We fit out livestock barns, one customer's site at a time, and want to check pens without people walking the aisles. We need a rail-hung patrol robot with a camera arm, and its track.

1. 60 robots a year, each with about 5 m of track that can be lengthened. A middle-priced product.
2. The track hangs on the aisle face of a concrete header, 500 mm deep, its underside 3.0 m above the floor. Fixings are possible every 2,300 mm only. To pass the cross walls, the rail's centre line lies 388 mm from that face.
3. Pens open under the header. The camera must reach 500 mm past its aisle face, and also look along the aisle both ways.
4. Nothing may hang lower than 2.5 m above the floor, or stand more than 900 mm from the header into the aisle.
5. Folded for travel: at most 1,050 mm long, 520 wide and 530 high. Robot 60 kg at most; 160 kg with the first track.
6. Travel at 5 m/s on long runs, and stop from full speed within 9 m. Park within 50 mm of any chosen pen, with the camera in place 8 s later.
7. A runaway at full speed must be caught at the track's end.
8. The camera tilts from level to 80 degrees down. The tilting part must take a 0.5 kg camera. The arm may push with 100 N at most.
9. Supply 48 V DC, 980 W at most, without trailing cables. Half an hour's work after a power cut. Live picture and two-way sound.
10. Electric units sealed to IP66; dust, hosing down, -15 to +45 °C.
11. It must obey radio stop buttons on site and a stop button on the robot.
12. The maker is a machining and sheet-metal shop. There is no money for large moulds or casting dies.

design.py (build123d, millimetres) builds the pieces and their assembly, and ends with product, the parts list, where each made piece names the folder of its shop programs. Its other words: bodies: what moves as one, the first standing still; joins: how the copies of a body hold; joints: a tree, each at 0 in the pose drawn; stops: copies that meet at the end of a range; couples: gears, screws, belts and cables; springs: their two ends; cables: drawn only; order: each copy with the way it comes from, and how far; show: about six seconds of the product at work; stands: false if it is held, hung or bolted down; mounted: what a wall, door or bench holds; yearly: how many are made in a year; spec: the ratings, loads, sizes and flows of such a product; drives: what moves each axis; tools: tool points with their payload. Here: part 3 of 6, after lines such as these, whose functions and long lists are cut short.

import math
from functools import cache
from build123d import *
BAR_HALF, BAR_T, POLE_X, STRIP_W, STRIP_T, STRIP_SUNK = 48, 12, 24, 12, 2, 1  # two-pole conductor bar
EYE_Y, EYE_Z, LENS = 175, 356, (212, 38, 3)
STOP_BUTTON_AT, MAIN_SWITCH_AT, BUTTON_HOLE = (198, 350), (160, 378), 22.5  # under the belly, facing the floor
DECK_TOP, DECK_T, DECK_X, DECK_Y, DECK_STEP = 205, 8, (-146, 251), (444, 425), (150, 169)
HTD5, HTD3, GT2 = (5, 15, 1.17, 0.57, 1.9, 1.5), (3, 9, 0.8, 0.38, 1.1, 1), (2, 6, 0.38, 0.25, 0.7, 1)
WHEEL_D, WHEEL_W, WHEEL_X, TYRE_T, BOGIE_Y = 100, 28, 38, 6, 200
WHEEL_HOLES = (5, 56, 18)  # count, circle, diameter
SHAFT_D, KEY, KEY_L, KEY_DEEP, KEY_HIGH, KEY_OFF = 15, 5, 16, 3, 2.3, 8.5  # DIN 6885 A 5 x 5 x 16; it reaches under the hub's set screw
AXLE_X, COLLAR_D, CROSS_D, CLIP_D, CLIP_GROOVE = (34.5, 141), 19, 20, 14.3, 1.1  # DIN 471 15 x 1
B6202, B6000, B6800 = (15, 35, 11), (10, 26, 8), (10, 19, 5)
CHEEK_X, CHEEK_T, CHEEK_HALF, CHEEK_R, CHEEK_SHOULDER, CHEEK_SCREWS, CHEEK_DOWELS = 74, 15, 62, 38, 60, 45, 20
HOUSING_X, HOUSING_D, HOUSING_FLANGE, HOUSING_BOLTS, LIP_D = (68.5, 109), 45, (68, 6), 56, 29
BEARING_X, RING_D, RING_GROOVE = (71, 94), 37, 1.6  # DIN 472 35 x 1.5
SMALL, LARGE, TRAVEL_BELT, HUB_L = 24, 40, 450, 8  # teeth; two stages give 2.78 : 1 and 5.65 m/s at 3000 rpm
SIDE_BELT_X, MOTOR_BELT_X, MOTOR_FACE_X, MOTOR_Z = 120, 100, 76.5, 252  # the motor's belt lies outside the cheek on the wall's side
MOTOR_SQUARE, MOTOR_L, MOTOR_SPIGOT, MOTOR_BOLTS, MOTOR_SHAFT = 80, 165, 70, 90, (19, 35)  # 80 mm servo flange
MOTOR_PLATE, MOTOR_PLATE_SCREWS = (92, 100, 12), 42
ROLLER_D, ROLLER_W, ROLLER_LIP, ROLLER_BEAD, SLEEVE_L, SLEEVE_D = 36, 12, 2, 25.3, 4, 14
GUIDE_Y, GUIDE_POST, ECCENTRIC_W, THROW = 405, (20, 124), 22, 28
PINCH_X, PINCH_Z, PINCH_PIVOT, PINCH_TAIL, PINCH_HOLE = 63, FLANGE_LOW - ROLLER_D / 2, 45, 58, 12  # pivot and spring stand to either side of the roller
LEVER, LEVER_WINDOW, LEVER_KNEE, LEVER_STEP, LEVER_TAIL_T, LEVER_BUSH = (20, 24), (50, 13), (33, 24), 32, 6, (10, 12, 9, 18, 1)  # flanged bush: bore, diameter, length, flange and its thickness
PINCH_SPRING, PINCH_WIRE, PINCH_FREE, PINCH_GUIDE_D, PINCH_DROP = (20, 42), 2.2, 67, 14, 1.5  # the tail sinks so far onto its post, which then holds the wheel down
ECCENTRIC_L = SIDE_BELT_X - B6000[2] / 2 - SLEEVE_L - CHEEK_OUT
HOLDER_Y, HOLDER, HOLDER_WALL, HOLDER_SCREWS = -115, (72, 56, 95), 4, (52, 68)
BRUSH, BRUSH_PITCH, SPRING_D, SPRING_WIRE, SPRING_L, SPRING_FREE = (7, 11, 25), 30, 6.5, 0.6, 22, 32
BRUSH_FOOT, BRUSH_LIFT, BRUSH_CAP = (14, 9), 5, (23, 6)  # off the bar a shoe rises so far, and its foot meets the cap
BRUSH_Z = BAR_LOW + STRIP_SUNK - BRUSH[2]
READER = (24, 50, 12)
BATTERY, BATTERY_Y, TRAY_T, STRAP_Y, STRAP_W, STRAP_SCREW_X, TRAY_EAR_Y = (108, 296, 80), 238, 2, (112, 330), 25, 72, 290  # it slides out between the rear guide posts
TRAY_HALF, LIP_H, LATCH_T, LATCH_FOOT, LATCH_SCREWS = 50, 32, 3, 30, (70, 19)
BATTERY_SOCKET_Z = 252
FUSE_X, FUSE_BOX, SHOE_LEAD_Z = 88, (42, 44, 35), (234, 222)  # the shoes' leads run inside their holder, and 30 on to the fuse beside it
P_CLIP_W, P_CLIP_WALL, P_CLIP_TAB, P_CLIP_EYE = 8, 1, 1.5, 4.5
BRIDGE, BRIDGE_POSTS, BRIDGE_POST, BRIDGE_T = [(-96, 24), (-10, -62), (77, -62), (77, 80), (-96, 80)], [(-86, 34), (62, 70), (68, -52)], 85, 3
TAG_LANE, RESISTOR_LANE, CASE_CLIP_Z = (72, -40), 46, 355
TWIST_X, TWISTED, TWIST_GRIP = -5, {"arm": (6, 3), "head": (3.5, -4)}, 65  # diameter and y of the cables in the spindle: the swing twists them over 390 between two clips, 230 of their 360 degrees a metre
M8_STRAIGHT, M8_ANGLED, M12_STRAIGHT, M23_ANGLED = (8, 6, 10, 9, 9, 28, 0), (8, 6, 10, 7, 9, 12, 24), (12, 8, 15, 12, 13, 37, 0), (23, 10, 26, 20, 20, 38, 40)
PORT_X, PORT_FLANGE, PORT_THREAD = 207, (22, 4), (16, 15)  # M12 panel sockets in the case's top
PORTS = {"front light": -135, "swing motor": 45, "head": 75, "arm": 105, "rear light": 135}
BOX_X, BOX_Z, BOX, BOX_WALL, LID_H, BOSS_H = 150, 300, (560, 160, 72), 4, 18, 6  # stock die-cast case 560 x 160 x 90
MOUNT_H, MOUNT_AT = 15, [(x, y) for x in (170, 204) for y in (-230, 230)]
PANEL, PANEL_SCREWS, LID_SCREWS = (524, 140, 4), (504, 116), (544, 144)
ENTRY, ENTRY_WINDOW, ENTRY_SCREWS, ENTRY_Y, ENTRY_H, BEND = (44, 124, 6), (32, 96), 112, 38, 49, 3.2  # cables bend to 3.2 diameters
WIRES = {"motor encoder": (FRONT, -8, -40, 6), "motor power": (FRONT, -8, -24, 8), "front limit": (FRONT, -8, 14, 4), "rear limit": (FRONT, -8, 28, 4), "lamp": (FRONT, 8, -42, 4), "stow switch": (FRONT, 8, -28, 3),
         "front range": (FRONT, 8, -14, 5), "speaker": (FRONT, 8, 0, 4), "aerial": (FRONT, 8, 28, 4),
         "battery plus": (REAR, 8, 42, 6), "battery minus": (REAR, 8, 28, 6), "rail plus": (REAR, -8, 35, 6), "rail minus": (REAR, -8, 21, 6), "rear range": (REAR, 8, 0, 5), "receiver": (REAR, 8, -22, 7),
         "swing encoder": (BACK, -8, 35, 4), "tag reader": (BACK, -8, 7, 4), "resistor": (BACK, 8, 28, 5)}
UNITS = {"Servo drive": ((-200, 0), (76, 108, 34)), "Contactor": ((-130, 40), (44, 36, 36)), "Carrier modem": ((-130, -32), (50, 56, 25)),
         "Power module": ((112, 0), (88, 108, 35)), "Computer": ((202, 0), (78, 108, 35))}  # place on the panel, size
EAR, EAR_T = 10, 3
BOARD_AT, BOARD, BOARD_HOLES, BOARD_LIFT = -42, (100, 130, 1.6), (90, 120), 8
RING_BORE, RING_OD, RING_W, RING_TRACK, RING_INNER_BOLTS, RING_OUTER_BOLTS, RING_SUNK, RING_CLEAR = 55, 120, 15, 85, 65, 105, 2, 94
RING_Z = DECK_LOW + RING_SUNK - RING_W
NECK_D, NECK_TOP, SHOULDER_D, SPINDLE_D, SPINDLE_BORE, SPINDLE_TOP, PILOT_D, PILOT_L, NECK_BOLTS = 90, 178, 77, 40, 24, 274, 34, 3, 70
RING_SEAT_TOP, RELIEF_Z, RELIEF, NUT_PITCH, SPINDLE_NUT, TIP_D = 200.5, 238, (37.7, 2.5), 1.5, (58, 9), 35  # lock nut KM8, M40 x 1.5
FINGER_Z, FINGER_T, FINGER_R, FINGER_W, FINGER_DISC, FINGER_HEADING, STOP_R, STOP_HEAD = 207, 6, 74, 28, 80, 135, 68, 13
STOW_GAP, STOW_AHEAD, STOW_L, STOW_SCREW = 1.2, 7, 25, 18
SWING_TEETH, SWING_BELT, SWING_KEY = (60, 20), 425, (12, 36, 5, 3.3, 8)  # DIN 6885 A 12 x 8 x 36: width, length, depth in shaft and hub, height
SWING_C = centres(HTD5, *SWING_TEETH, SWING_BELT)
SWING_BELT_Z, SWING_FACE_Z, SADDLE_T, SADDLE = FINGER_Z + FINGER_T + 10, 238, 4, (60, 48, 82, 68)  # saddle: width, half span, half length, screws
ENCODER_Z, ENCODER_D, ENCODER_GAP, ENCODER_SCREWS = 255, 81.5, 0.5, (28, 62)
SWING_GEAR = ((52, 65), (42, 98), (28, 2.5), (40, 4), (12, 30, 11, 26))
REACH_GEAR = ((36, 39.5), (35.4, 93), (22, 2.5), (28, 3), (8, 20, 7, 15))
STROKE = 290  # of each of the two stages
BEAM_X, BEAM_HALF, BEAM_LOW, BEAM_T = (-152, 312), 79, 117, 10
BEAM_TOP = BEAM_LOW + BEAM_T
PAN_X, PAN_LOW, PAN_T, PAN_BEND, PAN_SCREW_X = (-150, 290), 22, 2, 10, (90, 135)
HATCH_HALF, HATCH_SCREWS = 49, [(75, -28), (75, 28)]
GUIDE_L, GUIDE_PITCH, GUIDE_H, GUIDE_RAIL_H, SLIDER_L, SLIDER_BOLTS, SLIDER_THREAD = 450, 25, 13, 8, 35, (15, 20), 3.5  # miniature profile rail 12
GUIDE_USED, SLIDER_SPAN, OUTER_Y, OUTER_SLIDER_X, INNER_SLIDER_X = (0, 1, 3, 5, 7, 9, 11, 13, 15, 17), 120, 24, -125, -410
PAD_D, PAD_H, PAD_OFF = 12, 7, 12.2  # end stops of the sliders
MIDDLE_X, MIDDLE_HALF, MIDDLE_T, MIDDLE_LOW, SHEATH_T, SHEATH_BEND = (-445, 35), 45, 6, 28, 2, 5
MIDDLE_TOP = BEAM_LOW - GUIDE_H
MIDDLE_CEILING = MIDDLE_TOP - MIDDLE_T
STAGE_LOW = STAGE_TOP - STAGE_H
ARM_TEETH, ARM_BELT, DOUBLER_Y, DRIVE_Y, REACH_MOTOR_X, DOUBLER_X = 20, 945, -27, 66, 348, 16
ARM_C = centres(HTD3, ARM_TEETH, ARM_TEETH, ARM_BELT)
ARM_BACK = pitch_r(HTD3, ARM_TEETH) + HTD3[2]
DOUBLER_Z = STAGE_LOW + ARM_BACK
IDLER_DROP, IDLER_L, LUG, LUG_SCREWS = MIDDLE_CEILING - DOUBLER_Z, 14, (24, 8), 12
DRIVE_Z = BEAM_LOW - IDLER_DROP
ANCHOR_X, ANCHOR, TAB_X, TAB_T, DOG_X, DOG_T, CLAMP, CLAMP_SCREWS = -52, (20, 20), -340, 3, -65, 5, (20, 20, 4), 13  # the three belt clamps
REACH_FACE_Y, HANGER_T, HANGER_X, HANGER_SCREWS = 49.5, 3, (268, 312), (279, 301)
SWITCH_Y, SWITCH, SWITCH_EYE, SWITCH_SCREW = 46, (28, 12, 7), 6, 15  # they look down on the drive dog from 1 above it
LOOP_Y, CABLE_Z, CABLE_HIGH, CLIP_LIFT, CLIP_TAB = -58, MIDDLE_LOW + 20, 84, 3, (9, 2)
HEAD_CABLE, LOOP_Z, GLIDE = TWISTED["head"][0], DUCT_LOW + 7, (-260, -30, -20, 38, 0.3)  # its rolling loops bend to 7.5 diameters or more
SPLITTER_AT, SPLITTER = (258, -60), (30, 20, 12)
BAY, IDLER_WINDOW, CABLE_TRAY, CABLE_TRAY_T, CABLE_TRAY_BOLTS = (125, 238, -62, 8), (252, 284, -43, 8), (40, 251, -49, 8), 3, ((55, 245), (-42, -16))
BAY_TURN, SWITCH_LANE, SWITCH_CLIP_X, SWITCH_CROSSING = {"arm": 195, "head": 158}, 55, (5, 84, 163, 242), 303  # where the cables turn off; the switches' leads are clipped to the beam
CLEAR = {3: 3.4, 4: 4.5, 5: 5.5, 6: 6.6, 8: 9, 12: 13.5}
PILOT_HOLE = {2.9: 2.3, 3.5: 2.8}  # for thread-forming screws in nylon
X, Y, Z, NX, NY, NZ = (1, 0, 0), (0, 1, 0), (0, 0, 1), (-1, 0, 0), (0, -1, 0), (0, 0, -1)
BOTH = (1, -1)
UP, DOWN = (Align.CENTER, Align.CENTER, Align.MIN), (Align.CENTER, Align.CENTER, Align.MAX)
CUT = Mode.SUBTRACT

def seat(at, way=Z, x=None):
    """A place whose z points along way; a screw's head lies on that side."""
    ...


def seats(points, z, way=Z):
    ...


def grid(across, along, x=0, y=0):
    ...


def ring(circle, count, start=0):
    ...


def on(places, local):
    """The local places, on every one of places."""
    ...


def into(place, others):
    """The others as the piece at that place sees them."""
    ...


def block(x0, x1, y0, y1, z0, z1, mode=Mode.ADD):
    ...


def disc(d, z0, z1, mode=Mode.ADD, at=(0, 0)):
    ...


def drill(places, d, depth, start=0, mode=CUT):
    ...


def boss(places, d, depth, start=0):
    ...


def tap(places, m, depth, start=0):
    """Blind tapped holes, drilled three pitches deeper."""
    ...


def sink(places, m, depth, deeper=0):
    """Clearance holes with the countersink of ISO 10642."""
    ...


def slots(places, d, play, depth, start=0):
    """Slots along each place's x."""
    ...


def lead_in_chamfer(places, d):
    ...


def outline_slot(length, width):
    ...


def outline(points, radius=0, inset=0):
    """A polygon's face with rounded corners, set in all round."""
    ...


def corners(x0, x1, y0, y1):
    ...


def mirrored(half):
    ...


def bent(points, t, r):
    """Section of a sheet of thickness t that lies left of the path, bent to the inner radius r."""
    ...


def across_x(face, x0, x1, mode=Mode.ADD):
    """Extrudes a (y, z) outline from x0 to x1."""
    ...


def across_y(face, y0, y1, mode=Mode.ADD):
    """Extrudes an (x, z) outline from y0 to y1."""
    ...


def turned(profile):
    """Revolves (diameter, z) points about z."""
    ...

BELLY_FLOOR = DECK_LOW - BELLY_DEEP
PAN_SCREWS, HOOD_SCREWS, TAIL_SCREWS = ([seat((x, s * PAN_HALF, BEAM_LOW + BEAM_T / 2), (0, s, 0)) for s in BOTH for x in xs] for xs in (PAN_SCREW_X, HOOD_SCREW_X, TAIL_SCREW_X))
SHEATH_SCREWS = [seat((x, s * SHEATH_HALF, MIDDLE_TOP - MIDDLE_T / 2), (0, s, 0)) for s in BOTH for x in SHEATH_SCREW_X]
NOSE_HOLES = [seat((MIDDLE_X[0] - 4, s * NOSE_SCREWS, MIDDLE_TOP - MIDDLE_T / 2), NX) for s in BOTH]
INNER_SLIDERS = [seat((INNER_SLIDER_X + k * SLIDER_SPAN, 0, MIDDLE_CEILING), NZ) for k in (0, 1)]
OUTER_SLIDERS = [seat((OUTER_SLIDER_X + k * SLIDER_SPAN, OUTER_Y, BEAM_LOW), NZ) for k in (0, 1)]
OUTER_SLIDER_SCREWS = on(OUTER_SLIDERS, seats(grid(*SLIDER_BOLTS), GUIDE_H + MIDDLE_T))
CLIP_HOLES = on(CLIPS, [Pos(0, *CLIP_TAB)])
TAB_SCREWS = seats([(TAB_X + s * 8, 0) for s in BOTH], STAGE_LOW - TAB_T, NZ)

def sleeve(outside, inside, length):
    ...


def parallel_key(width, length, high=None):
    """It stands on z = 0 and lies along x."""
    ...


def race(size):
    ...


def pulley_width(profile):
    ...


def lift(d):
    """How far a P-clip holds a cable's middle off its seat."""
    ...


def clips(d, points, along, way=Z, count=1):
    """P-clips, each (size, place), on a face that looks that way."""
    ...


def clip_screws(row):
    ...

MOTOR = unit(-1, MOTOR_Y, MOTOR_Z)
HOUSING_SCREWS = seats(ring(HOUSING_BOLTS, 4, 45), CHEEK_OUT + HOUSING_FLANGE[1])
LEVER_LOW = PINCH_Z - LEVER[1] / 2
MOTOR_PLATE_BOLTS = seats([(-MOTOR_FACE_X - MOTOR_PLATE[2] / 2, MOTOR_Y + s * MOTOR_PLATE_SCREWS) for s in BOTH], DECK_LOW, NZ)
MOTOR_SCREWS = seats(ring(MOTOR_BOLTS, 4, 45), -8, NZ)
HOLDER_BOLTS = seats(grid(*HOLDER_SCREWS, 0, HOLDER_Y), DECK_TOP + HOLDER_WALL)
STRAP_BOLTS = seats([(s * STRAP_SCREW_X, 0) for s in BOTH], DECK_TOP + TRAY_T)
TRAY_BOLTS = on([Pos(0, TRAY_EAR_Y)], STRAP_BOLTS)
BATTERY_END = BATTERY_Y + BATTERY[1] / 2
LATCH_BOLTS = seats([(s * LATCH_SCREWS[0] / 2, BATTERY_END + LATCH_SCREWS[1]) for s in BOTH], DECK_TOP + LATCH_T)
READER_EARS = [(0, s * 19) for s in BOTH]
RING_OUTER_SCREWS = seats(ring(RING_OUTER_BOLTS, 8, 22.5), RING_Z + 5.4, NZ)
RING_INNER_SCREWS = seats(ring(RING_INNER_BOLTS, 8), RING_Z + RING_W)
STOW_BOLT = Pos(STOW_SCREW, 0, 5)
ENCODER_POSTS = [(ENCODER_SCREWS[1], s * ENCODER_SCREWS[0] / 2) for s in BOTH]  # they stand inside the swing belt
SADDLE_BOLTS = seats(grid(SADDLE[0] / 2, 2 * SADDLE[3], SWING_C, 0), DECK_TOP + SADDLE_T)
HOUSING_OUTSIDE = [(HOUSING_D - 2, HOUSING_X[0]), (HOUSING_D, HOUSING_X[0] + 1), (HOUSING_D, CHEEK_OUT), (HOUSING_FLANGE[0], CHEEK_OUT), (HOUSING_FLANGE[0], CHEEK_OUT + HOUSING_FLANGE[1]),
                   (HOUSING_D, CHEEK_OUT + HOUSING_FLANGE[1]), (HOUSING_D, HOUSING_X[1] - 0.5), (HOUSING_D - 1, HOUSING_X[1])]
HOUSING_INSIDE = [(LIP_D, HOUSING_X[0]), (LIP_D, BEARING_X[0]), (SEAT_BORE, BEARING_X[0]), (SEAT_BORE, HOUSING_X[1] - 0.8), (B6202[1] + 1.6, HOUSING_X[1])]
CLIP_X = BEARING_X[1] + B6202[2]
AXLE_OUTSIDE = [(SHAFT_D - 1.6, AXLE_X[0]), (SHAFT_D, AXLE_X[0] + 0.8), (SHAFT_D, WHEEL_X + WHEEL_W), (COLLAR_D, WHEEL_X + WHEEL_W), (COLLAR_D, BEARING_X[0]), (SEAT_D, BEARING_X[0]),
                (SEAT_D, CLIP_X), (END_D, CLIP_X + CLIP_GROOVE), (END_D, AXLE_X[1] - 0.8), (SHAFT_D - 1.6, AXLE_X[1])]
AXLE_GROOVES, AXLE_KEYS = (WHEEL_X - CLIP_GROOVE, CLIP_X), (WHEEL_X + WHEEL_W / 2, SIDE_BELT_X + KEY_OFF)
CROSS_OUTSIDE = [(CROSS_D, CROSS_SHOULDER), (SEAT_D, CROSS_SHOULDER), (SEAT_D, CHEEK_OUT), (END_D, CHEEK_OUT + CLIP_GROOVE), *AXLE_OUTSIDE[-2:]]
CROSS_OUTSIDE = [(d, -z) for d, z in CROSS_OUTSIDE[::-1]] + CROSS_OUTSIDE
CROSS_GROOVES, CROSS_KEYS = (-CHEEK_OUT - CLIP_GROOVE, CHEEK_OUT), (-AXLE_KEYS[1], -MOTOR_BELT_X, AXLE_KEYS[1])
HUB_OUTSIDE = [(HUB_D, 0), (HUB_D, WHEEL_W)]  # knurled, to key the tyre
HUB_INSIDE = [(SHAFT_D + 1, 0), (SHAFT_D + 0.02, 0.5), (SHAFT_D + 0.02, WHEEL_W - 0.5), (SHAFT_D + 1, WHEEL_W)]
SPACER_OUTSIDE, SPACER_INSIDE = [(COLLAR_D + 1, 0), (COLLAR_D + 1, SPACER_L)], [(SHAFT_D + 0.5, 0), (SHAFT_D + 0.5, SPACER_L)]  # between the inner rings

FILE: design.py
ROLLER_OUTSIDE = [(ROLLER_D - 2, -ROLLER_W / 2), (ROLLER_D, 1 - ROLLER_W / 2), (ROLLER_D, ROLLER_W / 2 - 1), (ROLLER_D - 2, ROLLER_W / 2)]
ROLLER_SEAT = B6000[1] - 0.06  # the bearing snaps in behind a bead
ROLLER_INSIDE = [(22, -ROLLER_W / 2), (22, ROLLER_LIP - ROLLER_W / 2), (ROLLER_BEAD, ROLLER_LIP - ROLLER_W / 2), (ROLLER_BEAD, ROLLER_W / 2 - 1.5), (B6000[1] + 1, ROLLER_W / 2)]
SLEEVE_OUTSIDE, SLEEVE_INSIDE = [(SLEEVE_D, 0), (SLEEVE_D, SLEEVE_L)], [(10.2, 0), (10.2, SLEEVE_L)]
PINCH_SPACER_L = (LEVER_WINDOW[1] - B6000[2]) / 2
PINCH_SPACER_OUTSIDE, PINCH_SPACER_INSIDE = ([(d, 0), (d, PINCH_SPACER_L)] for d in (SLEEVE_D, SLEEVE_INSIDE[0][0]))
SPRING_SEAT, PINCH_POST_L = (z - DECK_TOP for z in (LEVER_LOW - PINCH_SPRING[1], LEVER_LOW - PINCH_DROP))
PINCH_POST_OUTSIDE = [(PINCH_SPRING[0] - 1, 0), (PINCH_SPRING[0], 0.5), (PINCH_SPRING[0], SPRING_SEAT), (PINCH_GUIDE_D, SPRING_SEAT), (PINCH_GUIDE_D, PINCH_POST_L - 0.5), (PINCH_GUIDE_D - 1, PINCH_POST_L)]
LEVER_PIN, LEVER_EYE = (seat((x, LEVER[0] / 2, 0), Y) for x in (0, -PINCH_PIVOT))


def chamfered(d, length, edge=0.5):
    return [(d - 2 * edge, 0), (d, edge), (d, length - edge), (d - 2 * edge, length)]


def lathe_part(outside, inside=None):
    turned(outside + (inside or [(0, outside[0][1]), (0, outside[-1][1])])[::-1])


def key_seat(z, d=SHAFT_D, deep=KEY_DEEP):
    """The floor of a keyway on a shaft along z."""
    return seat((d / 2 - deep, 0, z), X)


def shaft(outside, grooves, keys):
    lathe_part(outside)
    for z in grooves:
        revolve(Plane.XZ * outline(corners(CLIP_D / 2, SHAFT_D, z, z + CLIP_GROOVE)), Axis.Z, mode=CUT)
    slots([key_seat(z) for z in keys], KEY, KEY_L - KEY, KEY, -KEY)


@cache
def make_bearing_housing():
    with BuildPart() as housing:
        lathe_part(HOUSING_OUTSIDE, HOUSING_INSIDE)
        disc(RING_D, CLIP_X, CLIP_X + RING_GROOVE, CUT)
        drill(HOUSING_SCREWS, CLEAR[5], HOUSING_FLANGE[1])
    return housing.part


@cache
def make_bearing_spacer():
    with BuildPart() as spacer:
        lathe_part(SPACER_OUTSIDE, SPACER_INSIDE)
    return spacer.part


@cache
def make_axle():
    with BuildPart() as axle:
        shaft(AXLE_OUTSIDE, AXLE_GROOVES, AXLE_KEYS)
    return axle.part


@cache
def make_cross_shaft():
    with BuildPart() as cross:
        shaft(CROSS_OUTSIDE, CROSS_GROOVES, CROSS_KEYS)
    return cross.part


@cache
def make_wheel_hub():
    count, circle, d = WHEEL_HOLES
    with BuildPart() as hub:
        lathe_part(HUB_OUTSIDE, HUB_INSIDE)
        block(0, SHAFT_D / 2 + KEY_HIGH, -KEY / 2, KEY / 2, 0, WHEEL_W, CUT)
        drill(seats(ring(circle, count, 36), WHEEL_W), d, WHEEL_W)
    return hub.part


TYRE_OUTSIDE = [(WHEEL_D - 4, 0), (WHEEL_D, 2), (WHEEL_D, WHEEL_W - 2), (WHEEL_D - 4, WHEEL_W)]


@cache
def make_tyre():
    with BuildPart() as tyre:
        lathe_part(TYRE_OUTSIDE, HUB_OUTSIDE)
    return tyre.part


@cache
def make_roller():
    with BuildPart() as roller:
        lathe_part(ROLLER_OUTSIDE, ROLLER_INSIDE)
        disc(ROLLER_SEAT, -B6000[2] / 2, B6000[2] / 2, CUT)
    return roller.part


@cache
def make_guide_roller():
    """The soft tread, with the outer ring that it is cast on."""
    half, d = B6000[2] / 2, race(B6000) + 0.1
    with BuildPart() as roller:
        lathe_part(ROLLER_OUTSIDE, [(B6000[1], -ROLLER_W / 2), (B6000[1], 0.3 - half), (d, 0.3 - half), (d, half - 0.3), (B6000[1], half - 0.3), (B6000[1], ROLLER_W / 2)])
    return roller.part


@cache
def make_guide_roller_ring():
    with BuildPart() as inner:
        disc(race(B6000), -B6000[2] / 2, B6000[2] / 2)
        disc(B6000[0], -B6000[2] / 2, B6000[2] / 2, CUT)
    return inner.part


@cache
def make_roller_sleeve():
    with BuildPart() as spacer:
        lathe_part(SLEEVE_OUTSIDE, SLEEVE_INSIDE)
    return spacer.part


@cache
def make_guide_post():
    with BuildPart() as post:
        lathe_part(chamfered(*GUIDE_POST))
        tap([seat((0, 0, 0), NZ), seat((0, 0, GUIDE_POST[1]))], 8, 16)
    return post.part


@cache
def make_pinch_lever():
    """The roller runs in its window. Its eye is thinned for the head of the pivot screw, and its tail for that of the screw that holds it down off the rail."""
    (wide, high), (knee, foot) = LEVER, LEVER_KNEE
    eye, tail = -PINCH_PIVOT - high / 2, PINCH_TAIL + high / 2
    thin = CHEEK_X - PINCH_X - SLEEVE_L - B6000[2] + 0.2  # the screw's shoulder leaves 0.2 of end play
    with BuildPart() as lever:
        with BuildSketch(Plane.XY.offset(-high / 2)) as plan:
            add(outline([(eye, wide / 2), (eye, thin), (-knee, thin), (-foot, -wide / 2), (tail, -wide / 2), (tail, wide / 2)]))
            fillet(plan.vertices().sort_by_distance((-knee, thin, 0))[0], 8)
            SlotOverall(*LEVER_WINDOW, mode=CUT)
        extrude(amount=high)
        block(LEVER_STEP, tail, -wide / 2, wide / 2, LEVER_TAIL_T - high / 2, high / 2, CUT)
        disc(PINCH_HOLE, -high / 2, high / 2, CUT, (PINCH_TAIL, 0))
        drill([LEVER_PIN], B6000[0] - 0.02, wide)
        drill([LEVER_EYE], LEVER_BUSH[1] - 0.02, wide)
    return lever.part


@cache
def make_pinch_spacer():
    with BuildPart() as spacer:
        lathe_part(PINCH_SPACER_OUTSIDE, PINCH_SPACER_INSIDE)
    return spacer.part


@cache
def make_pinch_post():
    """The spring stands on its shoulder."""
    with BuildPart() as post:
        lathe_part(PINCH_POST_OUTSIDE)
        tap([seat((0, 0, 0), NZ), seat((0, 0, PINCH_POST_L))], 8, 16)
    return post.part


@cache
def make_pinch_spring():
    d, length = PINCH_SPRING
    with BuildPart() as spring:
        disc(d, 0, length)
        disc(d - 2 * PINCH_WIRE, 0, length, CUT)
    return spring.part


@cache
def make_lever_bush():
    """The back of its flange is z = 0."""
    bore, d, length, flange, thick = LEVER_BUSH
    with BuildPart() as bush:
        turned([(bore + 0.02, thick - length), (d, thick - length), (d, 0), (flange, 0), (flange, thick), (bore + 0.02, thick)])
    return bush.part


@cache
def make_eccentric():
    """A spanner on its flanks turns it about its clamping bolt, whose head faces away from the rail; so it presses the jockey roller into the belt."""
    with BuildPart() as eccentric:
        extrude(outline_slot(THROW + ECCENTRIC_W, ECCENTRIC_W), amount=ECCENTRIC_L)
        disc(8, 0, ECCENTRIC_L, CUT, (THROW / 2, 0))
        disc(CLEAR[8], 0, ECCENTRIC_L, CUT, (-THROW / 2, 0))
    return eccentric.part


@cache
def make_motor_plate():
    high, wide, thick = MOTOR_PLATE
    with BuildPart() as plate:
        block(DECK_TOP - MOTOR_Z, DECK_TOP - MOTOR_Z + high, -wide / 2, wide / 2, 0, thick)
        fillet(plate.edges().filter_by(Axis.Z).group_by(Axis.X)[-1], 15)
        disc(MOTOR_SPIGOT + 0.04, 0, thick, CUT)
        lead_in_chamfer([seat((0, 0, 0), NZ)], MOTOR_SPIGOT + 0.04)
        drill(MOTOR_SCREWS, 6, thick, 8)
        tap(into(MOTOR * Pos(0, 0, MOTOR_FACE_X), MOTOR_PLATE_BOLTS), 6, 15, DECK_T)
    return plate.part


@cache
def make_travel_motor():
    with BuildPart() as motor:
        with BuildSketch():
            RectangleRounded(MOTOR_SQUARE, MOTOR_SQUARE, 6)
        extrude(amount=-8)
        with BuildSketch():
            Rectangle(MOTOR_SQUARE, MOTOR_SQUARE)
            with Locations(*grid(MOTOR_SQUARE, MOTOR_SQUARE)):
                RectangleRounded(29, 29, 5, mode=CUT)
        extrude(amount=25 - MOTOR_L)  # stator and brake
        disc(68, -MOTOR_L, 25 - MOTOR_L)  # encoder
        disc(MOTOR_SPIGOT, 0, 3)
        for z in (-60, -120):  # power and encoder plugs
            block(-10, 10, -MOTOR_SQUARE / 2 - 9, -MOTOR_SQUARE / 2, z - 12, z + 12)
        drill(MOTOR_SCREWS, CLEAR[6], 8)
        disc(MOTOR_SHAFT[0] + 0.1, -30, 3, CUT)
    return motor.part


@cache
def make_travel_motor_shaft():
    with BuildPart() as rotor:
        disc(MOTOR_SHAFT[0], -30, MOTOR_SHAFT[1])
        add(parallel_key(6, 25).moved(key_seat(19, MOTOR_SHAFT[0], 3.5)))
    return rotor.part


BRUSH_AT = grid(2 * POLE_X, BRUSH_PITCH)
READER_SCREWS = seats(READER_EARS, DECK_TOP + HOLDER[2] - READER[2] + 4)
CAP_LOW = BRUSH_Z + BRUSH_FOOT[1] + BRUSH_LIFT
BRUSH_CAPS, BRUSH_CAP_SCREWS = seats([(s * POLE_X, 0) for s in BOTH], CAP_LOW), seats([(s * 5.5, 0) for s in BOTH], 3)


def brush_guide(x, y, length, low, high):
    block(x - BRUSH[0] / 2 - 0.25, x + BRUSH[0] / 2 + 0.25, y - length / 2 - 0.25, y + length / 2 + 0.25, low, high, CUT)


@cache
def make_brush_holder():
    """Four carbon shoes stand in its guides; the tag reader lies between them."""
    wide, long, high = HOLDER
    top, floor = DECK_TOP + high, BRUSH_Z - SPRING_L
    with BuildPart() as holder:
        extrude(Plane.XY.offset(DECK_TOP) * outline(corners(-wide / 2, wide / 2, -HOLDER_SCREWS[1] / 2 - 6, HOLDER_SCREWS[1] / 2 + 6), 5), amount=HOLDER_WALL)
        extrude(Plane.XY.offset(DECK_TOP) * outline(corners(-wide / 2, wide / 2, -long / 2, long / 2), 3), amount=high)
        block(HOLDER_WALL - wide / 2, wide / 2 - HOLDER_WALL, -long / 2, long / 2, DECK_TOP + HOLDER_WALL, floor - HOLDER_WALL, CUT)
        block(-READER[0] / 2 - 1, READER[0] / 2 + 1, -long / 2, long / 2, top - READER[2], top, CUT)
        block(-READER[0] / 2 - 1, READER[0] / 2 + 1, -long / 2, long / 2, floor - HOLDER_WALL, top - READER[2] - 12, CUT)
        block(-wide / 2, wide / 2, -long / 2, long / 2, CAP_LOW, top, CUT)
        for x, y in BRUSH_AT:
            brush_guide(x, y, BRUSH_FOOT[0], floor, top)
        drill(on(BRUSH_CAPS, BRUSH_CAP_SCREWS), PILOT_HOLE[2.9], 12, 3)
        drill(seats(BRUSH_AT, floor), 3.5, HOLDER_WALL)  # the shoes' leads go down here, and out through the wall
        drill([seat((wide / 2, y, SHOE_LEAD_Z[x < 0]), X) for x, y in BRUSH_AT], 3.5, HOLDER_WALL)
        drill(READER_SCREWS, PILOT_HOLE[2.9], 12, 4)
        drill(into(Pos(0, HOLDER_Y), HOLDER_BOLTS), CLEAR[4], HOLDER_WALL)
    return holder.part


@cache
def make_brush_cap():
    """It guides the two shoes of a pole, and stops their feet when the robot is off the rail."""
    wide, thick = BRUSH_CAP
    with BuildPart() as cap:
        extrude(outline(corners(-wide / 2, wide / 2, -HOLDER[1] / 2, HOLDER[1] / 2), 3), amount=thick)
        for s in BOTH:
            brush_guide(0, s * BRUSH_PITCH / 2, BRUSH[1], 0, thick)
        drill(BRUSH_CAP_SCREWS, CLEAR[3], 3)
        drill(BRUSH_CAP_SCREWS, 6.5, thick, -thick)
    return cap.part


@cache
def make_brush():
    with BuildPart() as brush:
        Box(*BRUSH, align=UP)
        chamfer(brush.edges().filter_by(Axis.X).group_by(Axis.Z)[-1], 1.5)
        Box(BRUSH[0], *BRUSH_FOOT, align=UP)
    return brush.part


@cache
def make_brush_spring():
    with BuildPart() as spring:
        disc(SPRING_D, 0, SPRING_L)
        disc(SPRING_D - 2 * SPRING_WIRE, 0, SPRING_L, CUT)
    return spring.part


@cache
def flat_sensor(m):
    """It senses with its top; its ears take screws of that size."""
    with BuildPart() as sensor:
        Box(READER[0], READER[1], 4, align=UP)
        Box(READER[0], 30, READER[2] - 2, align=UP)
        drill(seats(READER_EARS, 4), CLEAR[m], 4)
    return sensor.part


# ================================================================ battery and electrics
CASE = seat((BOX_X, 0, BOX_Z), X, Y)  # the electronics case: x along the rail, y up, z toward the aisle
PANEL_Z = BOX_WALL + BOSS_H + PANEL[2]
ENTRIES = [seat((s * BOX[0] / 2, 0, ENTRY_H), (s, 0, 0)) for s in (-1, 1)] + [seat((ENTRY_Y, 0, 0), NZ)]
ENTRY_BOLTS = seats([(0, s * ENTRY_SCREWS / 2) for s in BOTH], ENTRY[2])
UNIT_BOLTS = {name: seats([(x, y + s * (size[1] + EAR) / 2) for s in BOTH], PANEL_Z + EAR_T) for name, ((x, y), size) in UNITS.items()}
BOARD_POSTS = grid(*BOARD_HOLES, BOARD_AT, 0)
MOUNT_STUDS = into(CASE, seats(MOUNT_AT, DECK_TOP + MOUNT_H, NZ))
PORT = {name: Pos(PORT_X, y, BOX_Z + BOX[1] / 2) for name, y in PORTS.items()}
BATTERY_AT = Pos(0, BATTERY_Y, DECK_TOP + TRAY_T)
BATTERY_SOCKET = seat((0, BATTERY_END, BATTERY_SOCKET_Z), Y, X)
MAIN_SWITCH = seat((*MAIN_SWITCH_AT, BELLY_FLOOR), NZ)
BRIDGE_Z = DECK_TOP + BRIDGE_POST
BRIDGE_SCREWS = seats(BRIDGE_POSTS, BRIDGE_Z + BRIDGE_T)
# the twisted cables' runs under the bridge, from the spindle's bore to the case's back
TWIST_RUNS = {name: [Vector(x, y, BRIDGE_Z - lift(d)) for x, y in ((TWIST_X, bore_y), (BOX_X - lift(d), PORTS[name]))] for name, (d, bore_y) in TWISTED.items()}
BRIDGE_CLIPS = clips(5, [(x, RESISTOR_LANE, BRIDGE_Z) for x in (-70, -8)], NX, NZ) + clips(4, [(30, TAG_LANE[1], BRIDGE_Z)], X, NZ) + clips(4, [(TAG_LANE[0], -5, BRIDGE_Z)], NY, NZ)
BRIDGE_CLIPS += [clip for (d, _), (a, b), s in zip(TWISTED.values(), TWIST_RUNS.values(), (-1, 1)) for clip in clips(d, [a + (b - a).normalized() * TWIST_GRIP + (0, 0, lift(d))], (b - a) * s, NZ)]
CASE_CLIPS = [clip for name, (d, _) in TWISTED.items() for clip in clips(d, [(BOX_X, PORTS[name], CASE_CLIP_Z)], Z, NX)]

@cache
def make_battery():
    with BuildPart() as battery:
        Box(*BATTERY, align=UP)
        fillet(battery.edges().filter_by(Axis.Y), 4)
        drill(into(BATTERY_AT, [BATTERY_SOCKET]), M23_ANGLED[0], M23_ANGLED[1] + 2)
    return battery.part


@cache
def make_battery_tray():
    half = BATTERY[1] / 2
    with BuildPart() as tray:
        across_x(bent([(-half - 2 * TRAY_T, DECK_TOP + LIP_H), (-half - 2 * TRAY_T, DECK_TOP), (half, DECK_TOP)], TRAY_T, TRAY_T), -TRAY_HALF, TRAY_HALF)
        extrude(Plane.XY.offset(DECK_TOP) * outline_slot(2 * STRAP_SCREW_X + 20, 20).moved(Pos(0, TRAY_EAR_Y - BATTERY_Y)), amount=TRAY_T)
        drill(into(Pos(0, BATTERY_Y), TRAY_BOLTS), CLEAR[5], TRAY_T)
    return tray.part


@cache
def make_battery_strap():
    half, top = BATTERY[0] / 2 + 0.5 + TRAY_T, DECK_TOP + 2 * TRAY_T + BATTERY[2] + 0.5
    with BuildPart() as strap:
        across_y(bent(mirrored([(STRAP_SCREW_X + 10, DECK_TOP + TRAY_T), (half, DECK_TOP + TRAY_T), (half, top)]), TRAY_T, TRAY_T), -STRAP_W / 2, STRAP_W / 2)
        drill(STRAP_BOLTS, CLEAR[5], TRAY_T)
    return strap.part


@cache
def make_battery_stop():
    """It is pushed up against the battery, which then bears on the tray's lip."""
    with BuildPart() as stop:
        across_x(bent([(BATTERY_END, DECK_TOP + LIP_H), (BATTERY_END, DECK_TOP), (BATTERY_END + LATCH_FOOT, DECK_TOP)], LATCH_T, LATCH_T), -TRAY_HALF + 4, TRAY_HALF - 4)
        slots([p * Rot(0, 0, 90) for p in LATCH_BOLTS], CLEAR[5], 4, LATCH_T)
    return stop.part


@cache
def module(size):
    """A bought unit in a finned case, with an ear at each end and its terminals on top."""
    wide, long, high = size
    with BuildPart() as case:
        block(-wide / 4, wide / 4, -long / 2 - EAR, long / 2 + EAR, 0, EAR_T)
        extrude(outline(corners(-wide / 2, wide / 2, -long / 2, long / 2), 2), amount=high)
        for k in range(int(wide // 8)):
            block(8 * k + 4 - wide / 2, 8 * k + 7 - wide / 2, -long / 2, -long / 4, high - 3, high, CUT)
        drill(seats([(0, s * (long + EAR) / 2) for s in BOTH], EAR_T), CLEAR[4], EAR_T)
    return case.part


@cache
def make_case():
    long, wide, high = BOX
    with BuildPart() as case:
        extrude(outline(corners(-long / 2, long / 2, -wide / 2, wide / 2), 8), amount=high)
        extrude(Plane.XY.offset(BOX_WALL) * outline(corners(-long / 2, long / 2, -wide / 2, wide / 2), 8, BOX_WALL), amount=high, mode=CUT)
        boss(seats(grid(*LID_SCREWS), high), 11, high - 1)
        boss(seats(grid(*PANEL_SCREWS), BOX_WALL + BOSS_H), 12, BOSS_H)
        drill(seats(grid(*LID_SCREWS), high), 5, 16)
        drill(seats(grid(*PANEL_SCREWS), BOX_WALL + BOSS_H), 4, 8)
        for entry in ENTRIES:
            extrude(outline(corners(-ENTRY_WINDOW[0] / 2, ENTRY_WINDOW[0] / 2, -ENTRY_WINDOW[1] / 2, ENTRY_WINDOW[1] / 2), 4).moved(entry), amount=-BOX_WALL, mode=CUT)
        drill(on(ENTRIES, ENTRY_BOLTS), 4, BOX_WALL, ENTRY[2])
        drill(MOUNT_STUDS, 4, BOX_WALL)
        drill(into(CASE, clip_screws(CASE_CLIPS)), 3, BOX_WALL, P_CLIP_TAB)
        drill(into(CASE, PORT.values()), PORT_THREAD[0], BOX_WALL)
    return case.part


@cache
def make_case_lid():
    long, wide, _ = BOX
    with BuildPart() as lid:
        extrude(outline(corners(-long / 2, long / 2, -wide / 2, wide / 2), 8), amount=LID_H)
        extrude(outline(corners(-long / 2, long / 2, -wide / 2, wide / 2), 8, BOX_WALL), amount=LID_H - 3, mode=CUT)
        boss(seats(grid(*LID_SCREWS), LID_H - 1), 11, LID_H - 1)
        drill(seats(grid(*LID_SCREWS), LID_H), CLEAR[5], LID_H)
    return lid.part


@cache
def entry_plate(side):
    """A frame in three strips, which close round slit grommets: the leads are laid in with their plugs on."""
    with BuildPart() as plate:
        with BuildSketch():
            RectangleRounded(*ENTRY[:2], 5)
        extrude(amount=ENTRY[2])
        for where, x, y, d in WIRES.values():
            if where == side:
                disc(d, 0, ENTRY[2], CUT, (x, y))
        drill(ENTRY_BOLTS, CLEAR[4], ENTRY[2])
        for x in {x for _, x, _, _ in WIRES.values()}:  # where the strips meet
            block(x - 0.2, x + 0.2, -ENTRY[1] / 2, ENTRY[1] / 2, ENTRY[2] - 1, ENTRY[2], CUT)
    return plate.part


@cache
def make_rubber_mount():
    with BuildPart() as mount:
        disc(15, 0, MOUNT_H)
        disc(4, MOUNT_H, MOUNT_H + 10)
        disc(4, 0, 5, CUT)
    return mount.part


@cache
def make_panel():
    with BuildPart() as panel:
        with BuildSketch():
            RectangleRounded(*PANEL[:2], 4)
            with Locations((ENTRY_Y, 0)):
                RectangleRounded(ENTRY_WINDOW[0] + 4, ENTRY_WINDOW[1] + 4, 6, mode=CUT)
        extrude(amount=PANEL[2])
        drill(seats(grid(*PANEL_SCREWS), PANEL[2]), CLEAR[4], PANEL[2])
        drill(seats([(p.position.X, p.position.Y) for bolts in UNIT_BOLTS.values() for p in bolts], PANEL[2]), 4, PANEL[2])
        drill(seats(BOARD_POSTS, PANEL[2]), 3, PANEL[2])
    return panel.part


@cache
def make_control_board():
    with BuildPart() as board:
        Box(*BOARD, align=UP)
        drill(seats(grid(*BOARD_HOLES), BOARD[2]), 3.2, BOARD[2])
    return board.part


@cache
def make_stop_button():
    with BuildPart() as button:
        turned([(0, 32), (30, 31), (40, 26), (40, 21), (24, 19), (24, 8), (29, 8), (29, 0), (22, 0), (22, -14), (21, -14), (21, -44), (0, -44)])
    return button.part


@cache
def make_main_switch():
    """Its body lies behind the panel, which is on z = 0."""
    with BuildPart() as switch:
        extrude(outline(corners(-20, 20, -20, 20), 4), amount=-42)
        disc(22, 0, 10)
        extrude(Plane.XY.offset(10) * outline_slot(20, 6), amount=10)  # its key
    return switch.part


@cache
def make_light_bar():
    with BuildPart() as bar:
        Box(LENS[1] - 10, LENS[0] - 8, 6, align=UP)
    return bar.part


@cache
def make_speaker():
    with BuildPart() as speaker:
        turned([(52, 0), (57, 0), (57, 3), (32, 10), (32, 17), (0, 17), (0, 6), (16, 6)])
    return speaker.part


@cache
def make_stow_switch():
    """It senses with its end, at x = 0."""
    with BuildPart() as switch:
        block(0, STOW_L, -4, 4, 0, 8)
        drill([STOW_BOLT], CLEAR[3], 5)
        drill([STOW_BOLT], 6, 3, -3)
    return switch.part


@cache
def make_cable_bridge():
    with BuildPart() as bridge:
        extrude(Plane.XY.offset(BRIDGE_Z) * outline(BRIDGE, 8), amount=BRIDGE_T)
        drill(BRIDGE_SCREWS, CLEAR[4], BRIDGE_T)
        drill(clip_screws(BRIDGE_CLIPS), 3, BRIDGE_T, P_CLIP_TAB)
    return bridge.part


# ================================================================ swing
NUT_Z = SWING_BELT_Z + pulley_width(HTD5) / 2 + HUB_L
THREAD_Z = (RELIEF_Z + RELIEF[1], ENCODER_Z - 2)
SPINDLE_OUTSIDE = [(PILOT_D - 1.2, BEAM_TOP - PILOT_L), (PILOT_D - 0.2, BEAM_TOP - PILOT_L + 0.5), (PILOT_D - 0.2, BEAM_TOP), (NECK_D, BEAM_TOP), (NECK_D, NECK_TOP - 2), (NECK_D - 4, NECK_TOP), (SHOULDER_D, NECK_TOP),
                   (SHOULDER_D, RING_Z), (RING_BORE - 0.02, RING_Z), (RING_BORE - 0.02, RING_SEAT_TOP - 1), (RING_BORE - 2, RING_SEAT_TOP), (SPINDLE_D - 0.02, RING_SEAT_TOP), (SPINDLE_D - 0.02, THREAD_Z[1] - 1.5),
                   (SPINDLE_D - 3, THREAD_Z[1]), (TIP_D - 0.02, THREAD_Z[1]), (TIP_D - 0.02, SPINDLE_TOP - 1), (TIP_D - 2, SPINDLE_TOP)]
SPINDLE_INSIDE = [(SPINDLE_BORE, BEAM_TOP - PILOT_L), (SPINDLE_BORE, SPINDLE_TOP - 1.5), (SPINDLE_BORE + 3, SPINDLE_TOP)]
NECK_SCREWS = seats(ring(NECK_BOLTS, 6, 30), BEAM_LOW, NZ)
SPINDLE, SWING_KEY_Z = Rot(0, 0, FINGER_HEADING), RING_SEAT_TOP + 1 + SWING_KEY[1] / 2
FINGER_LIFT = FINGER_Z - RING_Z - RING_W
SWING_KEY_SEAT = key_seat(SWING_KEY_Z, SPINDLE_D, SWING_KEY[2])
SWING_MOTOR = seat((SWING_C, 0, SWING_FACE_Z), NZ)


@cache
def make_spindle():
    """Its lock nut draws the swing bearing's inner ring, the finger and the wheel down onto its shoulder with 20 kN."""
    with BuildPart() as spindle:
        lathe_part(SPINDLE_OUTSIDE, SPINDLE_INSIDE)
        revolve(Plane.XZ * outline(corners(RELIEF[0] / 2, SPINDLE_D, RELIEF_Z, THREAD_Z[0])), Axis.Z, mode=CUT)
        slots([SWING_KEY_SEAT], SWING_KEY[0], SWING_KEY[1] - SWING_KEY[0], SWING_KEY[4], -SWING_KEY[4])
        tap(into(SPINDLE, NECK_SCREWS), 6, 13, BEAM_T)
    return spindle.part


@cache
def make_spindle_nut():
    d, high = SPINDLE_NUT
    with BuildPart() as nut:
        turned([(SPINDLE_D, 0), (d - 8, 0), (d, 2.3), (d, high), (SPINDLE_D, high)])
        with PolarLocations(d / 2, 4):
            Box(5, 6, high, align=UP, mode=CUT)
    return nut.part


@cache
def make_slew_outer():
    p, h, c = RING_TRACK / 2, 4.2, RING_W / 2
    with BuildPart() as outer:
        turned([(2 * r, z) for r, z in ((p + 0.25, 0), (RING_OD / 2, 0), (RING_OD / 2, RING_W - 0.6), (RING_OD / 2 - 0.6, RING_W), (p + 0.25, RING_W), (p + 0.25, c + h), (p + 0.25 + h, c), (p + 0.25, c - h))])
        holes = into(Pos(0, 0, RING_Z), RING_OUTER_SCREWS)
        drill(holes, CLEAR[5], RING_W)
        drill(holes, 9.5, 6, -6)
    return outer.part


@cache
def make_slew_inner():
    p, h, c = RING_TRACK / 2, 4.2, RING_W / 2
    with BuildPart() as inner:
        turned([(2 * r, z) for r, z in ((RING_BORE / 2, 0), (p - 0.25, 0), (p - 0.25, c - h), (p, c - h), (p + h, c), (p, c + h), (p - 0.25, c + h), (p - 0.25, RING_W), (RING_BORE / 2, RING_W))])
        drill(into(Pos(0, 0, RING_Z), RING_INNER_SCREWS), 5, RING_W)  # tapped through
    return inner.part


@cache
def make_stop_finger():
    """It is keyed to the spindle and screwed to the swing bearing; it holds a hand's 175 N at the head, 1 m out."""
    with BuildPart() as finger:
        with BuildSketch():
            add(outline(corners(0, FINGER_R, -FINGER_W / 2, FINGER_W / 2)))
            Circle(FINGER_R, mode=Mode.INTERSECT)
            Circle(FINGER_DISC / 2)
            Circle(SPINDLE_D / 2 + 0.15, mode=CUT)
            add(outline(corners(0, SPINDLE_D / 2 + SWING_KEY[3], -SWING_KEY[0] / 2 - 0.1, SWING_KEY[0] / 2 + 0.1)), mode=CUT)
        extrude(amount=FINGER_T)
        sink(seats(ring(RING_INNER_BOLTS, 8), FINGER_T), 5, FINGER_T)
    return finger.part


@cache
def make_finger_spacer():
    with BuildPart() as spacer:
        add(sleeve(FINGER_DISC, RING_BORE + 0.4, FINGER_LIFT))
        drill(seats(ring(RING_INNER_BOLTS, 8), FINGER_LIFT), CLEAR[5], FINGER_LIFT)
    return spacer.part


@cache
def make_v_ring():
    with BuildPart() as seal:
        bore = 0.98 * NECK_D  # it is stretched onto the neck, and its lip is pressed back
        turned([(bore, -11), (NECK_D + 12, -11), (NECK_D + 12, -6), (NECK_D + 5, -5), (NECK_D + 15, -1), (NECK_D + 14, 0.8), (NECK_D + 11, 0.8), (bore, -4.5)])
    return seal.part


def gear_screws(gear, thick):
    return seats(ring(gear[3][0], 4, 45), thick)


@cache
def make_swing_saddle():
    wide, span, end, _ = SADDLE
    with BuildPart() as saddle:
        across_x(bent(mirrored([(end, DECK_TOP + SADDLE_T), (span, DECK_TOP + SADDLE_T), (span, SWING_FACE_Z)]), SADDLE_T, SADDLE_T), SWING_C - wide / 2, SWING_C + wide / 2)
        drill([up(SWING_MOTOR, SADDLE_T)], SWING_GEAR[2][0] + 0.2, SADDLE_T)
        sink(on([SWING_MOTOR], gear_screws(SWING_GEAR, SADDLE_T)), SWING_GEAR[3][1], SADDLE_T)
        slots(SADDLE_BOLTS, CLEAR[5], 6, SADDLE_T)  # it slides to tighten the belt
    return saddle.part


def gear_gland(gear):
    """The sealed outlet of a gear motor's lead."""
    return seat((0, -gear[1][0] / 2 - 4, 10 - gear[0][1] - gear[1][1]), NY)


@cache
def gear_motor(gear):
    (d, head), (can, length), (spigot, high), (_, m), (shaft_d, *_) = gear
    with BuildPart() as motor:
        disc(d, -head, 0)
        disc(can, -head - length, -head)
        chamfer(motor.edges().group_by(Axis.Z)[0], 1.5)
        boss([gear_gland(gear)], 10, 8)
        disc(spigot, 0, high)
        drill(gear_screws(gear, 0), m, 2 * m + 1)
        disc(shaft_d + 0.2, -7, high, CUT)
    return motor.part


@cache
def gear_motor_shaft(gear):
    d, length, flat, cut = gear[4]
    with BuildPart() as output:
        disc(d, -7, length)
        block(flat - d / 2, d, -d, d, length - cut, length, CUT)
    return output.part


@cache
def make_encoder_ring():
    with BuildPart() as encoder:
        disc(ENCODER_D, 0, 10)
        disc(56, 10, 18)
        disc(TIP_D, 0, 18, CUT)
        drill([seat((28, 0, 14), X)], 4, 12)
    return encoder.part


@cache
def make_encoder_reader():
    face = ENCODER_D / 2 + ENCODER_GAP
    with BuildPart() as reader:
        extrude(outline(corners(face, face + 25, -17.5, 17.5), 1.5), amount=10)
        drill(seats(ENCODER_POSTS, 10), CLEAR[3], 10)
    return reader.part


# ================================================================ telescope
def guide_place(slider):
    """The rail that gives this first slider its stroke."""
    return slider * Pos((SLIDER_SPAN + STROKE) / 2)


def pad_places(slider, y):
    return [slider * Pos(x, y) for x in (-(SLIDER_L + PAD_D) / 2, SLIDER_SPAN + STROKE + (SLIDER_L + PAD_D) / 2)]


GUIDE_HOLES = seats([(GUIDE_PITCH * (k + 0.5) - GUIDE_L / 2, 0) for k in range(GUIDE_L // GUIDE_PITCH)], GUIDE_RAIL_H - 4.5)
GUIDE_SCREWS = [GUIDE_HOLES[k] for k in GUIDE_USED]
OUTER_GUIDE, INNER_GUIDE = guide_place(OUTER_SLIDERS[0]), guide_place(INNER_SLIDERS[0])
OUTER_PADS, INNER_PADS = pad_places(OUTER_SLIDERS[0], -PAD_OFF), pad_places(INNER_SLIDERS[0], -PAD_OFF)
# idlers: the doubling belt's front and rear one, then the drive belt's; z points away from their lugs
IDLERS = [seat((DOUBLER_X - ARM_C, DOUBLER_Y, DOUBLER_Z), Y), seat((DOUBLER_X, DOUBLER_Y, DOUBLER_Z), Y), seat((REACH_MOTOR_X - ARM_C, DRIVE_Y, DRIVE_Z), Y)]
LUGS = on(IDLERS, [Pos(0, 0, -IDLER_L / 2 - LUG[1])])


def lug_bolts(thick):
    return [seat((IDLER_DROP + thick, s * LUG_SCREWS / 2, LUG[1] / 2), X) for s in BOTH]


FRONT_LUG_SCREWS, REAR_LUG_SCREWS, DRIVE_LUG_SCREWS = on(LUGS[:1], lug_bolts(MIDDLE_T)), on(LUGS[1:2], lug_bolts(MIDDLE_T)), on(LUGS[2:], lug_bolts(BEAM_T))
ANCHOR_LOW, DOG_LOW, BELT_T = DOUBLER_Z + ARM_BACK, DRIVE_Z + ARM_BACK, sum(HTD3[2:4])
ANCHOR_SCREWS = seats([(ANCHOR_X + s * 5, DOUBLER_Y) for s in BOTH], BEAM_TOP)
DOG_SCREWS = seats([(DOG_X + s * 5, MIDDLE_HALF - 8) for s in BOTH], MIDDLE_TOP + DOG_T)
# clamp plates, on the toothed side of the belt; z points from the belt to their carriers: anchor, dog, tab
CLAMPS = [seat((ANCHOR_X, DOUBLER_Y, ANCHOR_LOW)), seat((DOG_X, DRIVE_Y, DOG_LOW)), seat((TAB_X, DOUBLER_Y, STAGE_LOW), NZ)]
CLAMP_AT = [(0, s * CLAMP_SCREWS / 2) for s in BOTH]
CLAMP_BOLTS = seats(CLAMP_AT, -BELT_T - CLAMP[2], NZ)
TAB_CLAMP_SCREWS = on(CLAMPS[2:], seats(CLAMP_AT, TAB_T))
REACH_MOTOR = seat((REACH_MOTOR_X, REACH_FACE_Y, DRIVE_Z), Y)
HANGER_BOLTS = seats([(x, DRIVE_Y + 2) for x in HANGER_SCREWS], BEAM_LOW - HANGER_T, NZ)
SWITCHES = [seat((x, SWITCH_Y, BEAM_LOW), NZ) for x in (DOG_X - SWITCH_EYE, DOG_X + STROKE + SWITCH_EYE)]  # the dog reaches each 4 before its stop
SWITCH_SCREWS = on(SWITCHES, [seat((SWITCH_SCREW, 0, SWITCH[2] - 3))])
SPLITTER_SEAT = seat((*SPLITTER_AT, BEAM_LOW), NZ)
CABLE_TRAY_SCREWS = seats([(x, y) for x in CABLE_TRAY_BOLTS[0] for y in CABLE_TRAY_BOLTS[1]], BEAM_LOW - CABLE_TRAY_T, NZ)
TRAY_CLIPS = clips(TWISTED["arm"][0], [(BAY_TURN["arm"] - 24, TWISTED["arm"][1], BEAM_LOW)], NX) + clips(HEAD_CABLE, [(BAY_TURN["head"], -28, BEAM_LOW)], Y)
BEAM_CLIPS = clips(3, [(x, SWITCH_LANE, BEAM_LOW) for x in SWITCH_CLIP_X], NX, NZ) + clips(3, [(SWITCH_CROSSING, -20, BEAM_LOW)], NY, NZ, 2)


@cache
def make_beam():
    with BuildPart() as beam:
        with BuildSketch(Plane.XY.offset(BEAM_LOW)):
            add(outline(corners(*BEAM_X, -BEAM_HALF, BEAM_HALF), 4))
            Circle(PILOT_D / 2, mode=CUT)
            add(outline(corners(0, BAY[0] + 20, -BAY[3], BAY[3])), mode=CUT)  # the cables' way out of the spindle
            add(outline(corners(*BAY), 10), mode=CUT)
            add(outline(corners(*IDLER_WINDOW), 10), mode=CUT)  # the screws of the doubling belt's idler are reached through this
        extrude(amount=BEAM_T)
        sink(NECK_SCREWS, 6, BEAM_T)
        sink(ANCHOR_SCREWS + DRIVE_LUG_SCREWS, 4, BEAM_T)
        for places, m in ((on([OUTER_GUIDE], GUIDE_SCREWS) + SWITCH_SCREWS + CLIP_HOLES[:1] + [SPLITTER_SEAT] + CABLE_TRAY_SCREWS + clip_screws(BEAM_CLIPS), 3), (OUTER_PADS + HANGER_BOLTS + seats(HATCH_SCREWS, 0), 4)):
            drill(seats([(p.position.X, p.position.Y) for p in places], BEAM_TOP), m, BEAM_T)
        tap(PAN_SCREWS + HOOD_SCREWS + TAIL_SCREWS, 4, 12, PAN_T)
    return beam.part


@cache
def make_cable_tray():
    with BuildPart() as tray:
        extrude(Plane.XY.offset(BEAM_LOW - CABLE_TRAY_T) * outline(corners(*CABLE_TRAY), 3), amount=CABLE_TRAY_T)
        drill(CABLE_TRAY_SCREWS, CLEAR[3], CABLE_TRAY_T)
        drill(clip_screws(TRAY_CLIPS), 3, CABLE_TRAY_T, P_CLIP_TAB)
    return tray.part


@cache
def make_middle_plate():
    with BuildPart() as plate:
        with BuildSketch(Plane.XY.offset(MIDDLE_CEILING)):
            add(outline(corners(*MIDDLE_X, -MIDDLE_HALF, MIDDLE_HALF)))
            add(outline(corners(ANCHOR_X - STROKE - 14, ANCHOR_X + 14, DOUBLER_Y - ANCHOR[1] / 2 - 1, DOUBLER_Y + ANCHOR[1] / 2 + 1), 3), mode=CUT)  # the belt anchor hangs through
        extrude(amount=MIDDLE_T)
        sink(OUTER_SLIDER_SCREWS, 3, MIDDLE_T, 1)
        sink(FRONT_LUG_SCREWS, 4, MIDDLE_T)
        slots([seat((DOUBLER_X, REAR_LUG_SCREWS[0].position.Y, MIDDLE_TOP))], CLEAR[4], LUG_SCREWS + 6, MIDDLE_T)  # the rear idler slides to tighten the belt
        for places, m in ((on([INNER_GUIDE], GUIDE_SCREWS) + DOG_SCREWS, 3), (INNER_PADS, 4)):
            drill(seats([(p.position.X, p.position.Y) for p in places], MIDDLE_TOP), m, MIDDLE_T)
        tap(SHEATH_SCREWS, 3, 7.5, SHEATH_T)
        tap(NOSE_HOLES, 3, 7.5, 4)
    return plate.part


def guide_section(play):
    w, n, h = 6 + play, 5 + play, GUIDE_RAIL_H
    return outline(mirrored([(w, -play), (w, 0.45 * h), (n, 0.58 * h), (n, 0.68 * h), (w, 0.8 * h), (w, h + play)]))


@cache
def make_guide_rail():
    with BuildPart() as rail:
        across_x(guide_section(0), -GUIDE_L / 2, GUIDE_L / 2)
        drill(GUIDE_HOLES, 3.5, GUIDE_RAIL_H)
        drill(GUIDE_HOLES, 6, GUIDE_RAIL_H, -GUIDE_RAIL_H)
    return rail.part


@cache
def make_slider():
    with BuildPart() as slider:
        block(-11, 11, -13.5, 13.5, 3, GUIDE_H)
        block(-SLIDER_L / 2, SLIDER_L / 2, -13.1, 13.1, 3, GUIDE_H - 0.5)  # end caps
        across_x(guide_section(0.02), -SLIDER_L, SLIDER_L, CUT)
        drill(seats(grid(*SLIDER_BOLTS), GUIDE_H), 3, SLIDER_THREAD)
    return slider.part


@cache
def make_idler_lug():
    with BuildPart() as lug:
        with BuildSketch():
            Circle(LUG[0] / 2)
            add(outline(corners(0, IDLER_DROP, -LUG[0] / 2, LUG[0] / 2)))
        extrude(amount=LUG[1])
        disc(5, 0, LUG[1], CUT)
        tap(lug_bolts(0), 4, 13)
    return lug.part


@cache
def make_idler_bush():
    with BuildPart() as bush:  # the inner rings of its two small bearings, with their spacer
        disc(8, -IDLER_L / 2, IDLER_L / 2)
        disc(5.1, -IDLER_L / 2, IDLER_L / 2, CUT)
    return bush.part


@cache
def make_belt_anchor():
    with BuildPart() as anchor:
        Box(*ANCHOR, BEAM_LOW - ANCHOR_LOW, align=UP)
        tap(into(CLAMPS[0], ANCHOR_SCREWS), 4, 12, BEAM_T)
        tap(CLAMP_BOLTS, 3, 9, BELT_T + CLAMP[2])
    return anchor.part


@cache
def make_drive_dog():
    """It reaches from the middle stage's top out to the drive belt."""
    y0, y1, y2 = MIDDLE_HALF - 14, DRIVE_Y - CLAMP[1] / 2, DRIVE_Y + CLAMP[1] / 2
    with BuildPart() as dog:
        block(DOG_X - CLAMP[0] / 2, DOG_X + CLAMP[0] / 2, y0, y2, MIDDLE_TOP, MIDDLE_TOP + DOG_T)
        block(DOG_X - CLAMP[0] / 2, DOG_X + CLAMP[0] / 2, y1, y2, DOG_LOW, MIDDLE_TOP)
        sink(DOG_SCREWS, 3, DOG_T)
        drill(on(CLAMPS[1:2], CLAMP_BOLTS), 3, 20, BELT_T + CLAMP[2])
    return dog.part


@cache
def make_belt_tab():
    with BuildPart() as tab:
        extrude(Plane.XY.offset(STAGE_LOW - TAB_T) * outline(corners(TAB_X - 14, TAB_X + 14, DOUBLER_Y - CLAMP[1] / 2 - 2, 8), 3), amount=TAB_T)
        drill(TAB_SCREWS + TAB_CLAMP_SCREWS, CLEAR[3], TAB_T)
    return tab.part


@cache
def clamp_plate(hole):
    """Toothed plate for a 3 mm belt; z = 0 is the belt's back."""
    with BuildPart() as plate:
        block(-CLAMP[0] / 2, CLAMP[0] / 2, -CLAMP[1] / 2, CLAMP[1] / 2, -BELT_T - CLAMP[2], -BELT_T)
        for k in range(-3, 4):
            x = k * HTD3[0]
            block(x - 1, x + 1, -HTD3[1] / 2 - 0.1, HTD3[1] / 2 + 0.1, -BELT_T - HTD3[4], -BELT_T, CUT)
        drill(CLAMP_BOLTS, hole, CLAMP[2])
    return plate.part


@cache
def make_motor_hanger():
    low = DRIVE_Z - REACH_GEAR[0][0] / 2 - 2
    with BuildPart() as hanger:
        across_x(bent([(BEAM_HALF - 1, BEAM_LOW), (REACH_FACE_Y, BEAM_LOW), (REACH_FACE_Y, low)], HANGER_T, HANGER_T), *HANGER_X)
        with BuildSketch(Plane.XZ.offset(-REACH_FACE_Y)):
            add(outline(corners(HANGER_X[1] - 1, REACH_MOTOR_X, low, 2 * DRIVE_Z - low)))
            with Locations((REACH_MOTOR_X, DRIVE_Z)):
                Circle(DRIVE_Z - low)
        extrude(amount=-HANGER_T)
        drill([up(REACH_MOTOR, HANGER_T)], REACH_GEAR[2][0] + 0.2, HANGER_T)
        drill(on([REACH_MOTOR], gear_screws(REACH_GEAR, HANGER_T)), CLEAR[3], HANGER_T)
        slots(HANGER_BOLTS, CLEAR[4], 5, HANGER_T)  # it slides to tighten the belt
    return hanger.part


@cache
def make_arm_switch():
    """It senses with its top, over the origin."""
    long, wide, high = SWITCH
    with BuildPart() as switch:
        block(-SWITCH_EYE, long - SWITCH_EYE, -wide / 2, wide / 2, 0, high)
        disc(CLEAR[3], 0, high, CUT, (SWITCH_SCREW, 0))
        disc(6, high - 3, high, CUT, (SWITCH_SCREW, 0))
    return switch.part


@cache
def make_cable_clip():
    with BuildPart() as clip:
        block(-6, 6, -4.5, 4.5, 0, 2 * CLIP_LIFT)
        block(-6, 6, 0, CLIP_TAB[0] + 4, 0, CLIP_TAB[1])
        drill([seat((6, 0, CLIP_LIFT), X)], HEAD_CABLE, 12)
        block(-6, 6, -4.5, 0, CLIP_LIFT - 1, CLIP_LIFT + 1, CUT)  # the cable snaps in from the side
        disc(CLEAR[3], 0, CLIP_TAB[1], CUT, (0, CLIP_TAB[0]))
    return clip.part
